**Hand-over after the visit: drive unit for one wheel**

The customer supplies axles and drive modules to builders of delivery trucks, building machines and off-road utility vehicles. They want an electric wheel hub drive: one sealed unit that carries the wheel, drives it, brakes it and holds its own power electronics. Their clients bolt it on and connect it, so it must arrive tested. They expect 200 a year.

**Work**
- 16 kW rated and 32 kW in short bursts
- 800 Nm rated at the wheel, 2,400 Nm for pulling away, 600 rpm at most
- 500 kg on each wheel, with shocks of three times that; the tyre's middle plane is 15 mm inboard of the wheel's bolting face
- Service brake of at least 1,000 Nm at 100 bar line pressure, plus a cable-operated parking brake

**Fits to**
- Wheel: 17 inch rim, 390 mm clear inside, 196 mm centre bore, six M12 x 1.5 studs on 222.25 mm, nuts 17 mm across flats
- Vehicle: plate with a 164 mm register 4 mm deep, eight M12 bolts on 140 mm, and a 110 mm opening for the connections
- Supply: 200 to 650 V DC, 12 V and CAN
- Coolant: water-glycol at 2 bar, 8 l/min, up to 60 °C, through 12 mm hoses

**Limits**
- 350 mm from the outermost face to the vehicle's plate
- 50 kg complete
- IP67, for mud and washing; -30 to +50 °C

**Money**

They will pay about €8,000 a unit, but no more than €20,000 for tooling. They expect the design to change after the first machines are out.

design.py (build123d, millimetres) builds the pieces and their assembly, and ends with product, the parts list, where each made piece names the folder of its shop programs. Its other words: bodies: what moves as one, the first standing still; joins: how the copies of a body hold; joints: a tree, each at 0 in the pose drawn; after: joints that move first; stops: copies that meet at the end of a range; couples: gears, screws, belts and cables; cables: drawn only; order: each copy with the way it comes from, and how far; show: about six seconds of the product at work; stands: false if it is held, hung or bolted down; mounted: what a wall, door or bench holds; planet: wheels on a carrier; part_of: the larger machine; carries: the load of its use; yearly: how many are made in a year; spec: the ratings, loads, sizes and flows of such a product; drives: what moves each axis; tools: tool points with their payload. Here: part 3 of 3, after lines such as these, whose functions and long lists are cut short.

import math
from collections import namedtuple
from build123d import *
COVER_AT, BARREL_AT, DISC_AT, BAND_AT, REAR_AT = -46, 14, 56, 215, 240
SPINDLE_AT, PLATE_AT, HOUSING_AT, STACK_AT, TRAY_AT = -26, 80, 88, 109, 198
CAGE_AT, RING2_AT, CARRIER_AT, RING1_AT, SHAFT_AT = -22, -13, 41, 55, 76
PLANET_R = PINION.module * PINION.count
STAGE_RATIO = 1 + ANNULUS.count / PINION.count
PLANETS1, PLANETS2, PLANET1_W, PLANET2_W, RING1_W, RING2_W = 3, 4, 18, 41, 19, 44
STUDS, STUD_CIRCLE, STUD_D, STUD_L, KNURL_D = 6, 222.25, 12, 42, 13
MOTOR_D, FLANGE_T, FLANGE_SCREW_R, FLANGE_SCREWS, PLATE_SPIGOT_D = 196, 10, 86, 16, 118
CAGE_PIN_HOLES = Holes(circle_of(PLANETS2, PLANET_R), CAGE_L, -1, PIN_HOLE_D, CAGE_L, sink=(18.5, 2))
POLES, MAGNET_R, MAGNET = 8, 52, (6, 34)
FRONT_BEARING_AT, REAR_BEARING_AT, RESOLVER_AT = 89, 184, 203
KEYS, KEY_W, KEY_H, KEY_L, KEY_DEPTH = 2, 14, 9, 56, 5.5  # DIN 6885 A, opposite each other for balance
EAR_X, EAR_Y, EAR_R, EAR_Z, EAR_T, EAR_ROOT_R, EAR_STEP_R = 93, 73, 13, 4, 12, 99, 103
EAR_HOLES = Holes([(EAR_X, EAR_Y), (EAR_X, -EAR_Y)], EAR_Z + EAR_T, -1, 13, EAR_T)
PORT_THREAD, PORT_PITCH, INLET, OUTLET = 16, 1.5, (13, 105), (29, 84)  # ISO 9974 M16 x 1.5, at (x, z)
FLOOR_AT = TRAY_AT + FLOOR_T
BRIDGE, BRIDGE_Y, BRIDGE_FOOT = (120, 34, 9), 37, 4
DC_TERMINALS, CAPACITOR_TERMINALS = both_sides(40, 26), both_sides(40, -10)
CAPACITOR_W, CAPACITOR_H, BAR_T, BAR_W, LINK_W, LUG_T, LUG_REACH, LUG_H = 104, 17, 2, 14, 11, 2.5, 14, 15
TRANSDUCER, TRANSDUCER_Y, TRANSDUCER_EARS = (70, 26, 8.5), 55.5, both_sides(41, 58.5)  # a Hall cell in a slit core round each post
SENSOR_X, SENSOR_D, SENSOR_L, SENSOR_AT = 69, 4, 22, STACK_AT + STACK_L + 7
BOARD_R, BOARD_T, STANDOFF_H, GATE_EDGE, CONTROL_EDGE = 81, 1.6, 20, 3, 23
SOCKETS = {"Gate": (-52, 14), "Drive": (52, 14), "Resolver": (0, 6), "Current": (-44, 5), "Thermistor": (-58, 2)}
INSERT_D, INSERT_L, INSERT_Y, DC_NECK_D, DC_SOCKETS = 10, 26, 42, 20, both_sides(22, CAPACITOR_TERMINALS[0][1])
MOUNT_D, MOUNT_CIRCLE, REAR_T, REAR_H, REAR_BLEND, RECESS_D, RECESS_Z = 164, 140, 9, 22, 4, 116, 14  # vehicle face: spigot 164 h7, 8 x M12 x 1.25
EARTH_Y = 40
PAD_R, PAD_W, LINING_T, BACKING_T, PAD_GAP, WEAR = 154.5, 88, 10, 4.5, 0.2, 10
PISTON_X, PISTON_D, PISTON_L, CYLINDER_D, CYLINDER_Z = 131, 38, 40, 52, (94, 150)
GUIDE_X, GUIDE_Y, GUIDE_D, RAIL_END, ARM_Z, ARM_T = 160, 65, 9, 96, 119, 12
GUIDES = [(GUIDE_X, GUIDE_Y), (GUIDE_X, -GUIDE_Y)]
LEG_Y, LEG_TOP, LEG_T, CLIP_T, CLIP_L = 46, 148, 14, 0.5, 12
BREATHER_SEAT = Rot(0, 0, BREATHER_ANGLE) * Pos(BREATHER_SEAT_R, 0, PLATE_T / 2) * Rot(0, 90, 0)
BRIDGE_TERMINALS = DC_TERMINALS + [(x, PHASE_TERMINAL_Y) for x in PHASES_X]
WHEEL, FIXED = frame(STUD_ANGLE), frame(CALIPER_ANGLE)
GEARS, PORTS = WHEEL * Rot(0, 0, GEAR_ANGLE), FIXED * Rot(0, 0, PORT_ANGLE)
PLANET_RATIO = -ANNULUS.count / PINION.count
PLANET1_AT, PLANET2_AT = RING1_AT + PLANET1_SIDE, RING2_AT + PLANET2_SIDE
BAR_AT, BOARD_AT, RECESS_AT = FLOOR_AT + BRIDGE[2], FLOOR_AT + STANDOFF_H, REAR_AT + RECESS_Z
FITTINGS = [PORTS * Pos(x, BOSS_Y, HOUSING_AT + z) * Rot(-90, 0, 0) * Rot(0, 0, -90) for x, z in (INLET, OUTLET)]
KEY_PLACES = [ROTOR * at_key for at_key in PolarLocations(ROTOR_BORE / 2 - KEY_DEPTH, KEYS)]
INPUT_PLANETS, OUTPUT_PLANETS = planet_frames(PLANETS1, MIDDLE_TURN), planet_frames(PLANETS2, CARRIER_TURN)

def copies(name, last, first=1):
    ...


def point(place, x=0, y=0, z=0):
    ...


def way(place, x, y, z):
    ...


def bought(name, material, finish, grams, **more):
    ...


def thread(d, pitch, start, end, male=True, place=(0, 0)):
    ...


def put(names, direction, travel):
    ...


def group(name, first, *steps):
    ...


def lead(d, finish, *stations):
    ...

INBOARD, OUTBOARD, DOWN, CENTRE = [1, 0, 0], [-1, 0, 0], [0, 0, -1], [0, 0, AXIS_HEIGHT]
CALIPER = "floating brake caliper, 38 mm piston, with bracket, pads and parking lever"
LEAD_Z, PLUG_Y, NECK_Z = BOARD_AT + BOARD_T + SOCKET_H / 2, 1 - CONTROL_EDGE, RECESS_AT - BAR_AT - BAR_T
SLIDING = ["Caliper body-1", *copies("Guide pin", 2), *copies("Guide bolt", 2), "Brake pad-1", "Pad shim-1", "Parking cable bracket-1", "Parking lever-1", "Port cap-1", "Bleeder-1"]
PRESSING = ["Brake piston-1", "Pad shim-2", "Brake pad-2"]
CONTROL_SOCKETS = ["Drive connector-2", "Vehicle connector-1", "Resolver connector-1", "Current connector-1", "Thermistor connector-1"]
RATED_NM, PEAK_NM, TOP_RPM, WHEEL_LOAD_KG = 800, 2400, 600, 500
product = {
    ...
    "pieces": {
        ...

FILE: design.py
        # All FKM is of the low-temperature grade (GLT), which seals down to -40 C
        "Hub seal": bought("shaft seal DIN 3760 AS 140 x 170 x 12, low-temperature FKM", "rubber FKM", "black rubber", 150),
        "Input seal": bought("shaft seal DIN 3760 A 35 x 52 x 7, low-temperature FKM", "rubber FKM", "black rubber", 16),
        "Hub O-ring": {"bought": "ORING 165x2", "material": "rubber FKM"},
        "Spindle O-ring": {"bought": "ORING 112x2", "material": "rubber FKM"},
        "Housing O-ring": {"bought": "ORING 152x2", "material": "rubber FKM"},
        "Jacket nose O-ring": {"bought": "ORING 180x2", "material": "rubber EPDM"},
        "Jacket O-ring": {"bought": "ORING 182x2", "material": "rubber EPDM"},
        "Skirt O-ring": {"bought": "ORING 165x2", "material": "rubber EPDM"},
        "Tray O-ring": {"bought": "ORING 167x2", "material": "rubber EPDM"},
        "Rear O-ring": {"bought": "ORING 158x2", "material": "rubber FKM"},
        "Rotor key": bought("parallel key DIN 6885 A 14 x 9 x 56", "steel", "steel", 52),
        "Wheel stud": bought("knurled wheel stud M12 x 1.5 x 56, class 10.9", "steel", "#9a958f steel", 60, hosted=True, threads=[thread(STUD_D, 1.5, -BARREL_AT - 3, -BARREL_AT - STUD_L)]),
        # All screws go in with medium thread locker, and sockets and vents on their own sealing rings; neither is drawn
        "Cover screw": {"bought": "ISO4762 M6x20", "finish": "zinc steel"},
        "Barrel screw": {"bought": "ISO4762 M6x65", "finish": "zinc steel"},
        "Carrier screw": {"bought": "ISO4762 M6x65"},
        "Rear screw": {"bought": "ISO4762 M8x25", "finish": "zinc steel"},
        "Disc screw": bought("low head cap screw DIN 7984 M8x25, class 10.9", "steel", "zinc steel", 13, threads=[thread(8, 1.25, 0, -25)]),
        "Spindle screw": bought("low head cap screw DIN 7984 M8x25, class 10.9", "steel", "zinc steel", 13, threads=[thread(8, 1.25, 0, -25)]),
        "Caliper bolt": bought("hexagon flange bolt EN 1665 M12x25, class 10.9", "steel", "zinc steel", 45, threads=[thread(12, 1.75, 0, -25)]),
        "Jacket set screw": {"bought": "ISO4026 M5x16", "finish": "stainless steel"},
        "Resolver screw": {"bought": "ISO4762 M3x8"},
        "Transducer screw": {"bought": "ISO4762 M3x8"},
        "Board screw": {"bought": "ISO7380 M3x6"},
        "Module screw": {"bought": "ISO4762 M4x12"},
        "Terminal screw": {"bought": "ISO7380 M5x8"},
        "Lug screw": {"bought": "ISO7380 M6x10"},
        "Housing dowel": bought("hardened dowel pin ISO 8734 5 x 24", "steel", "steel", 3.7),
        "Lock pin": {"bought": "ISO2338 3x28"},
        "Hub dowel": bought("hardened hollow dowel 8 x 6.4 x 8", "steel", "steel", 1.1),
        "Oil plug": bought("magnetic screw plug DIN 908 M10 x 1 with FKM seal", "steel", "#77736d steel", 8, threads=[thread(10, 1, 0, -8)]),
        "Coolant fitting": bought("swivel elbow M16 x 1.5 with EPDM seal and 12 mm hose barb", "stainless steel 304", "stainless steel", 45, threads=[thread(PORT_THREAD, PORT_PITCH, 0, -10)]),
        "DC socket": bought("touch-proof single-pole panel socket 1000 V 200 A, M20 x 1.5, IP67, with flexible copper tab", "copper", "orange plastic", 40,
                            threads=[thread(DC_NECK_D, 1.5, NECK_Z - 4, NECK_Z + 7)]),
        "Socket nut": bought("lock nut M20 x 1.5, 24 across flats", "brass", "nickel", 7, threads=[thread(DC_NECK_D, 1.5, 0, 4, False)]),
        "Signal socket": bought("M12 panel shell for a board-mounted insert, M16 x 1.5 thread, IP67", "brass", "nickel", 15, threads=[thread(16, 1.5, 0, -7)]),
        "Vehicle connector": bought("M12 A-coded 8-pin contact insert, surface mount", "PBT-GF30", "black plastic", 3),
        "Vent": bought("membrane vent M12 x 1.5, IP68", "PA6", "black plastic", 3, threads=[thread(12, 1.5, 0, -7)]),
        "Breather": bought("oil-repellent membrane vent M6 x 0.75, IP68", "stainless steel 304", "stainless steel", 4, threads=[thread(6, 0.75, 0, -7)]),
        "Power module": bought("silicon carbide six-pack power module 1200 V 250 A with thermistor", "PBT-GF30", "black plastic", 160,
                               threads=[thread(5, 0.8, BRIDGE[2], BRIDGE[2] - 7.5, False, p) for p in BRIDGE_TERMINALS]),
        "Current transducer": bought("three-phase cored Hall current transducer, 400 A, 3.3 V, reinforced insulation", "PBT-GF30", "blue plastic", 45),
        "Link capacitor": bought("potted film DC-link capacitor 70 uF 800 V with bleed resistor", "PBT-GF30", "grey plastic", 150,
                                 threads=[thread(6, 1, BRIDGE[2], BRIDGE[2] - 7.5, False, p) for p in CAPACITOR_TERMINALS]),
        "Earth lug": bought("angled cable lug 16 mm2 for M6", "copper", "tin", 12),
        "Earth screw": {"bought": "ISO4762 M6x10", "finish": "zinc steel"},
        "Standoff": bought("hexagon standoff M3 x 20, male and female", "brass", "brass", 4, threads=[thread(3, 0.5, 0, -6), thread(3, 0.5, STANDOFF_H, STANDOFF_H - 7, False)]),
        **{f"{name} connector": bought(f"JST GH {pins}-pin socket with plug", "PA6", "white plastic", 1) for name, (_, pins) in SOCKETS.items() if name != "Gate"},
        "Caliper bracket": bought(CALIPER, "ductile iron", "#222222 paint", 850, threads=[thread(12, 1.75, PLATE_AT + EAR_Z, PLATE_AT + EAR_Z - LEG_T, False, p) for p in EAR_HOLES.at]),
        "Caliper body": bought(CALIPER, "ductile iron", "#262626 paint", 2000),
        "Guide pin": bought(CALIPER, "steel", "zinc steel", 45, threads=[thread(8, 1.25, 0, -12, False)]),
        "Guide bolt": bought(CALIPER, "steel", "zinc steel", 15, threads=[thread(8, 1.25, 0, -22)]),
        "Brake pad": bought(CALIPER, "steel", "#5c2429 paint", 270),
        "Pad shim": bought(CALIPER, "stainless steel 304", "#8a8a88 steel", 12),
        "Pad clip": bought(CALIPER, "stainless steel 304", "stainless steel", 2),
        "Brake piston": bought(CALIPER, "steel", "chrome", 200),
        "Parking cable bracket": bought(CALIPER, "steel", "#1c1c1c paint", 90),
        "Parking lever": bought(CALIPER, "steel", "#1c1c1c paint", 95),
        "Port cap": bought(CALIPER, "HDPE", "#f0c010 plastic", 2),
        "Bleeder": bought(CALIPER, "steel", "zinc steel", 5),
    },
    "bodies": {
        "frame": ["Stator housing-1"],
        "wheel": ["Hub-1", "Outer cover-1", "Barrel-1", "Brake disc-1", "Hub seal-1", "Output carrier-1", "Thrust button-1", *copies("Wheel stud", STUDS),
                  *copies("Wheel bearing cup", 2), *copies("Hub O-ring", 2), *copies("Hub dowel", 18), *copies("Disc bobbin", 12), *copies("Oil plug", 2), *copies("Cover screw", 12), *copies("Barrel screw", 12),
                  *copies("Disc screw", 12), *copies("Carrier screw", 4), *copies("Output pin", 4), *copies("Output needle cage", 8), *copies("Thrust washer", 14, 7)],
        "carrier": ["Input carrier-1", "Output sun-1", "Carrier circlip-1", "Thrust button-2", *copies("Input pin", 3),
                    *copies("Input needle cage", 3), *copies("Thrust washer", 6)],
        "rotor": ["Rotor shaft-1", "Rotor core-1", *copies("Rotor key", KEYS), *copies("Rotor magnet", POLES), *copies("Balance ring", 2), "Input sun-1",
                  "Front bearing inner-1", "Shaft circlip-1", "Rear bearing inner-1", "Resolver rotor-1"],
        **{f"input planet {k}": [f"Input planet-{k}"] for k in range(1, PLANETS1 + 1)},
        **{f"output planet {k}": [f"Output planet-{k}"] for k in range(1, PLANETS2 + 1)},
        "caliper": SLIDING,
        "piston": PRESSING,
    },
    "joins": [
        ["Stator core-1", "Stator housing-1", "press"], ["Rotor core-1", "Rotor shaft-1", "press"],
        ["Front bearing inner-1", "Rotor shaft-1", "press"], ["Rear bearing inner-1", "Rotor shaft-1", "press"], ["Resolver rotor-1", "Rotor shaft-1", "press"],
        ["Input seal-1", "Front end plate-1", "press"], ["Hub seal-1", "Barrel-1", "press"],
        ["Wheel bearing cup-1", "Hub-1", "press"], ["Wheel bearing cup-2", "Barrel-1", "press"],
        ["Thrust button-1", "Outer cover-1", "press"], ["Thrust button-2", "Output sun-1", "press"],
        *[[name, "Stator housing-1", "press"] for name in (*copies("Rear dowel", 5), "Lock pin-1")],
        *[[name, "Front end plate-1", "press"] for name in copies("Housing dowel", 4)],
        *[[name, "Hub-1", "press"] for name in copies("Wheel stud", STUDS)],
        *[[name, "Input carrier-1", "press"] for name in copies("Input pin", PLANETS1)],
        *[[name, host, "press"] for name in copies("Output pin", PLANETS2) for host in ("Output carrier-1", "Outer cover-1")],
        ["Thermistor-1", "Stator winding-1", "glue"],
        ["Power module-1", "Gate board-1", "solder"], ["Drive connector-1", "Gate board-1", "solder"], *[[name, "Control board-1", "solder"] for name in CONTROL_SOCKETS],
    ],
    "joints": [
        *[{"name": name, "type": "hinge", "on": "frame", "moves": name, "at": point(FIXED, z=z), "axis": INBOARD}
          for name, z in (("wheel", BARREL_AT), ("carrier", CARRIER_AT), ("rotor", FRONT_BEARING_AT))],
        *[{"name": f"input planet {k}", "type": "hinge", "on": "carrier", "moves": f"input planet {k}", "at": point(place, z=PLANET1_AT + PLANET1_W / 2), "axis": INBOARD}
          for k, place in enumerate(INPUT_PLANETS, 1)],
        *[{"name": f"output planet {k}", "type": "hinge", "on": "wheel", "moves": f"output planet {k}", "at": point(place, z=PLANET2_AT + PLANET2_W / 2), "axis": INBOARD}
          for k, place in enumerate(OUTPUT_PLANETS, 1)],
        # With new pads the two slides run back for a pad change; as the linings wear they go as far the other way
        {"name": "caliper", "type": "slide", "on": "frame", "moves": "caliper", "at": point(FIXED, *GUIDES[0], RAIL_END), "axis": INBOARD, "range": [-WEAR, PAD_GAP], "after": {"piston": WEAR}},
        {"name": "piston", "type": "slide", "on": "caliper", "moves": "piston", "at": point(FIXED, PISTON_X, 0, CYLINDER_Z[0]), "axis": INBOARD, "range": [-PAD_GAP, WEAR]},
    ],
    "stops": [
        {"joint": "caliper", "at": PAD_GAP, "between": ["Brake pad-1", "Brake disc-1"]},
        {"joint": "caliper", "at": -WEAR, "between": ["Guide pin-1", "Caliper bracket-1"]},
        {"joint": "piston", "at": -PAD_GAP, "between": ["Brake pad-2", "Brake disc-1"]},
        {"joint": "piston", "at": WEAR, "between": ["Brake piston-1", "Caliper body-1"]},
    ],
    "couples": [
        *[{"follows": f"output planet {k}", "drive": "wheel", "ratio": PLANET_RATIO, "between": [f"Output planet-{k}", "Output ring gear-1"], "planet": True} for k in range(1, PLANETS2 + 1)],
        {"follows": "carrier", "drive": "wheel", "ratio": STAGE_RATIO, "between": ["Output sun-1", "Output planet-1"], "planet": True},
        *[{"follows": f"input planet {k}", "drive": "carrier", "ratio": PLANET_RATIO, "between": [f"Input planet-{k}", "Input ring gear-1"], "planet": True} for k in range(1, PLANETS1 + 1)],
        {"follows": "rotor", "drive": "carrier", "ratio": STAGE_RATIO, "between": ["Input sun-1", "Input planet-1"], "planet": True},
    ],
    # The brake is applied by the vehicle's fluid or parking cable, not by loss of power
    "drives": [{"joint": "wheel", "by": ["Stator core-1", "Rotor core-1"], "rated": RATED_NM, "peak": PEAK_NM, "speed": TOP_RPM * 6, "brake": True}],
    "tools": [{"on": "Hub-1", "at": CENTRE, "payload_kg": WHEEL_LOAD_KG}],
    # Rails: 200 to 650 V DC, 174 A peak, from the vehicle's fused contactors, by two shielded 25 mm2 cables that plug into the DC sockets on capacitor and busbars;
    #   12 V, 1 A, from the vehicle through the signal socket; 5 V and 3.3 V from the control board; +15 V and -4 V, reinforced, from four converters on the gate board.
    # Earth: a 16 mm2 bonding lead from the rear cover to the chassis; bare, clamped faces carry it on to tray and housing.
    # Motor: power module (250 A), by three copper links to the winding's posts. Gates, link voltage and module thermistor: gate board, by the 14-way lead.
    # Phase currents: transducer, 5-way lead to the control board. Resolver: 6-way lead. Winding thermistor: through the tray's floor, then two leads.
    # Trips: desaturation in each gate driver; 350 A in a phase, or 720 V on the link, by the processor's comparators.
    # Stop: the vehicle's enable line, in the signal socket, releases the gate drivers in hardware. The brake is hydraulic and needs no supply.
    "cables": [
        lead(7, "green and yellow plastic", ((0, EARTH_Y, RECESS_AT + LUG_H), (0, 0, 1)), ((0, EARTH_Y, RECESS_AT + 40), (0, 0, 1))),
        lead(3, "grey plastic", ((SOCKETS["Gate"][0], PLUG_Y, LEAD_Z), (0, 1, 0)), ((SOCKETS["Gate"][0] - 2.5, (PLUG_Y + GATE_EDGE - 1) / 2, LEAD_Z), (0, 1, 0)),
             ((SOCKETS["Gate"][0], GATE_EDGE - 1, LEAD_Z), (0, 1, 0))),
        lead(2.5, "black plastic", ((0, 14, FLOOR_AT + 3), (0, 0, 1)), ((0, 2, BOARD_AT - 5), (0, -1, 0.3)), ((-SOCKETS["Resolver"][0], PLUG_Y, LEAD_Z), (0, -1, 0))),
        lead(2.5, "black plastic", ((TRANSDUCER[0] / 2, TRANSDUCER_EARS[0][1], FLOOR_AT + 7), (1, 0, 0)), ((47, 58, BAR_AT + 2), (1, -0.4, 0.4)), ((55, 46, BAR_AT + 4), (0, -1, 0)),
             ((55, 4, BAR_AT + 7), (0, -1, 0.2)), ((-SOCKETS["Current"][0], PLUG_Y, LEAD_Z), (0, -1, 0))),
        *[lead(1.1, "white plastic", ((SENSOR_X + dx, 0, SENSOR_AT + SENSOR_L), (0, 0, 1)), ((SENSOR_X + dx, 0, FLOOR_AT + 9), (0, 0, 1)),
               ((dx - SOCKETS["Thermistor"][0], PLUG_Y, LEAD_Z), (0, -1, 0))) for dx in (-0.7, 0.7)],
    ],
    "order": [
        {"put": ["Stator housing-1"]},
        put("Lock pin-1", OUTBOARD, 35),
        put(copies("Rear dowel", 5), INBOARD, 25),
        put(["Stator core-1", "Stator winding-1"], INBOARD, 160),
        put("Thermistor-1", INBOARD, 60),
        put(["Jacket O-ring-1", "Jacket nose O-ring-1"], OUTBOARD, 140),
        put("Cooling jacket-1", OUTBOARD, 150),
        put(["Jacket set screw-1"], DOWN, 30),
        put(copies("Coolant fitting", 2), DOWN, 30),
        group("rotor", "Rotor shaft-1", *[put(f"Rotor key-{k}", way(place, 1, 0, 0), 20) for k, place in enumerate(KEY_PLACES, 1)],
              put(["Rotor core-1", *copies("Rotor magnet", POLES), *copies("Balance ring", 2)], INBOARD, 120), put(["Rear bearing inner-1", "Rear bearing outer-1"], INBOARD, 35),
              put("Resolver rotor-1", INBOARD, 15)),
        group("end plate", "Front end plate-1", put(copies("Housing dowel", 4), INBOARD, 35),
              put("Housing O-ring-1", INBOARD, 35), put("Spindle O-ring-1", OUTBOARD, 15), put("Breather-1", way(FIXED * BREATHER_SEAT, 0, 0, 1), 15),
              put(["Front bearing outer-1", "Front bearing inner-1"], INBOARD, 30), put("Bearing circlip-1", INBOARD, 15), put("@rotor", INBOARD, 40),
              put("Shaft circlip-1", OUTBOARD, 20), put("Input seal-1", OUTBOARD, 20)),
        put("@end plate", OUTBOARD, 145),
        group("tray", "Inverter tray-1", put(["Tray O-ring-1", "Skirt O-ring-1", "Wave spring-1"], OUTBOARD, 60)),
        put("@tray", INBOARD, 80),
        put("Input sun-1", OUTBOARD, 60),
        *[group(f"input set {k}", f"Input pin-{k}", put(f"Thrust washer-{k + 3}", OUTBOARD, 40), put(f"Input needle cage-{k}", OUTBOARD, 40),
                put(f"Input planet-{k}", OUTBOARD, 40), put(f"Thrust washer-{k}", OUTBOARD, 20)) for k in range(1, PLANETS1 + 1)],
        group("input stage", "Output sun-1", put("Thrust button-2", INBOARD, 15), put("Input carrier-1", INBOARD, 20), put("Carrier circlip-1", INBOARD, 15),
              *[put(f"@input set {k}", INBOARD, 20) for k in range(1, PLANETS1 + 1)]),
        put("@input stage", OUTBOARD, 40),
        group("spindle", "Spindle-1", put("Ring gear circlip-1", OUTBOARD, 20), put("Output ring gear-1", INBOARD, 100), put("Ring spacer-1", INBOARD, 55), put("Input ring gear-1", INBOARD, 30)),
        put("@spindle", OUTBOARD, 120),
        put(copies("Spindle screw", FLANGE_SCREWS), OUTBOARD, 130),
        group("barrel", "Barrel-1", put(["Wheel bearing cup-2", "Wheel bearing cone-2"], INBOARD, 40), put("Hub seal-1", INBOARD, 20), put(copies("Disc bobbin", 12), INBOARD, 15),
              put("Brake disc-1", INBOARD, 15), put(copies("Disc screw", 12), INBOARD, 35), put(["Hub O-ring-2", *copies("Hub dowel", 18, 13)], OUTBOARD, 15)),
        put("@barrel", OUTBOARD, 110),
        group("hub", "Hub-1", put(["Wheel bearing cup-1", "Wheel bearing cone-1"], OUTBOARD, 50), put(copies("Wheel stud", STUDS), INBOARD, 65), put(copies("Hub dowel", 12), OUTBOARD, 20)),
        put("@hub", OUTBOARD, 60),
        put("Tab washer-1", OUTBOARD, 35),
        put("Bearing nut-1", OUTBOARD, 35),
        # The needle cages go in greased; each planet, then its two washers, slides into its window, and the pins follow
        *[group(f"planet set {k}", f"Output planet-{k}", put(f"Output needle cage-{k}", INBOARD, 45), put(f"Output needle cage-{k + 4}", INBOARD, 25)) for k in range(1, PLANETS2 + 1)],
        group("output stage", "Output carrier-1",
              *[put(name, way(GEARS, x / PLANET_R, y / PLANET_R, 0), 40) for k, (x, y) in enumerate(CAGE_PIN_HOLES.at, 1)
                for name in (f"@planet set {k}", f"Thrust washer-{k + 6}", f"Thrust washer-{k + 10}")],
              put(copies("Output pin", PLANETS2), INBOARD, 80)),
        group("cover", "Outer cover-1", put("Thrust button-1", INBOARD, 15), put("Hub O-ring-1", INBOARD, 15),
              put("@output stage", INBOARD, 20), put(copies("Carrier screw", 4), INBOARD, 80)),
        put("@cover", OUTBOARD, 90),
        put(copies("Barrel screw", 12) + copies("Cover screw", 12), OUTBOARD, 80),
        put(copies("Oil plug", 2), OUTBOARD, 20),
        put("Resolver stator-1", INBOARD, 55),
        put(copies("Resolver screw", 2), INBOARD, 55),
        put(copies("Standoff", 8) + copies("Phase bush", 3), INBOARD, 65),
        put(["Power module-1", "Link capacitor-1", "Current transducer-1"], INBOARD, 50),
        put(copies("Module screw", 4) + copies("Transducer screw", 2), INBOARD, 55),
        put(copies("Phase link", 3) + copies("Busbar", 2), INBOARD, 40),
        put(copies("Terminal screw", 8), INBOARD, 45),
        group("gate board", "Gate board-1", put("Drive connector-1", INBOARD, 10)),
        group("control board", "Control board-1", put(CONTROL_SOCKETS, INBOARD, 10)),
        put("@gate board", INBOARD, 30),
        put("@control board", INBOARD, 30),
        put(copies("Board screw", 8), INBOARD, 35),
        put(copies("DC socket", 2), INBOARD, 40),
        put(copies("Lug screw", 2), INBOARD, 65),
        group("rear cover", "Rear cover-1", put("Rear O-ring-1", OUTBOARD, 15), put("Vent-1", INBOARD, 30)),
        put("@rear cover", INBOARD, 45),
        put(copies("Rear screw", 12), INBOARD, 45),
        put([*copies("Socket nut", 2), "Signal socket-1", "Earth lug-1"], INBOARD, 30),
        put("Earth screw-1", INBOARD, 30),
        put(["Caliper bracket-1", *copies("Pad clip", 6), *SLIDING, *PRESSING], way(FIXED, 1, 0, 0), 90),
        put(copies("Caliper bolt", 2), INBOARD, 200),
    ],
    "show": [
        {"move": {"wheel": 360}, "seconds": 3},
        {"move": {"piston": -PAD_GAP}, "seconds": 0.4},
        {"move": {"piston": 0}, "seconds": 0.3},
        {"move": {"wheel": 240}, "seconds": 1.3},
        {"move": {"piston": WEAR, "caliper": -WEAR}, "seconds": 0.7},
        {"move": {"piston": 0, "caliper": 0}, "seconds": 0.7},
    ],
    "carries": [{"on": ["Hub-1"], "newtons": WHEEL_LOAD_KG * 9.81, "way": [0, 0, 1]}],
    "stands": False,
    "mounted": ["Rear cover-1"],
    "part_of": "electric vehicle",
    "spec": {
        "grams": 45000, "volts": 650, "watts": 16000, "ip": 67,
        "mates": [["Rear cover-1", f"PCD {MOUNT_CIRCLE}"], ["Hub-1", f"PCD {STUD_CIRCLE}"]],
        "loads": [{"joint": "wheel", "newton_metres": PEAK_NM}, {"in": "Cooling jacket-1", "bar": 2}],
        "flows": [{"of": "water-glycol coolant", "bar": 2, "in": point(FITTINGS[0], 0, -25, 13), "out": point(FITTINGS[1], 0, -25, 13), "bore": 3}],
    },
}
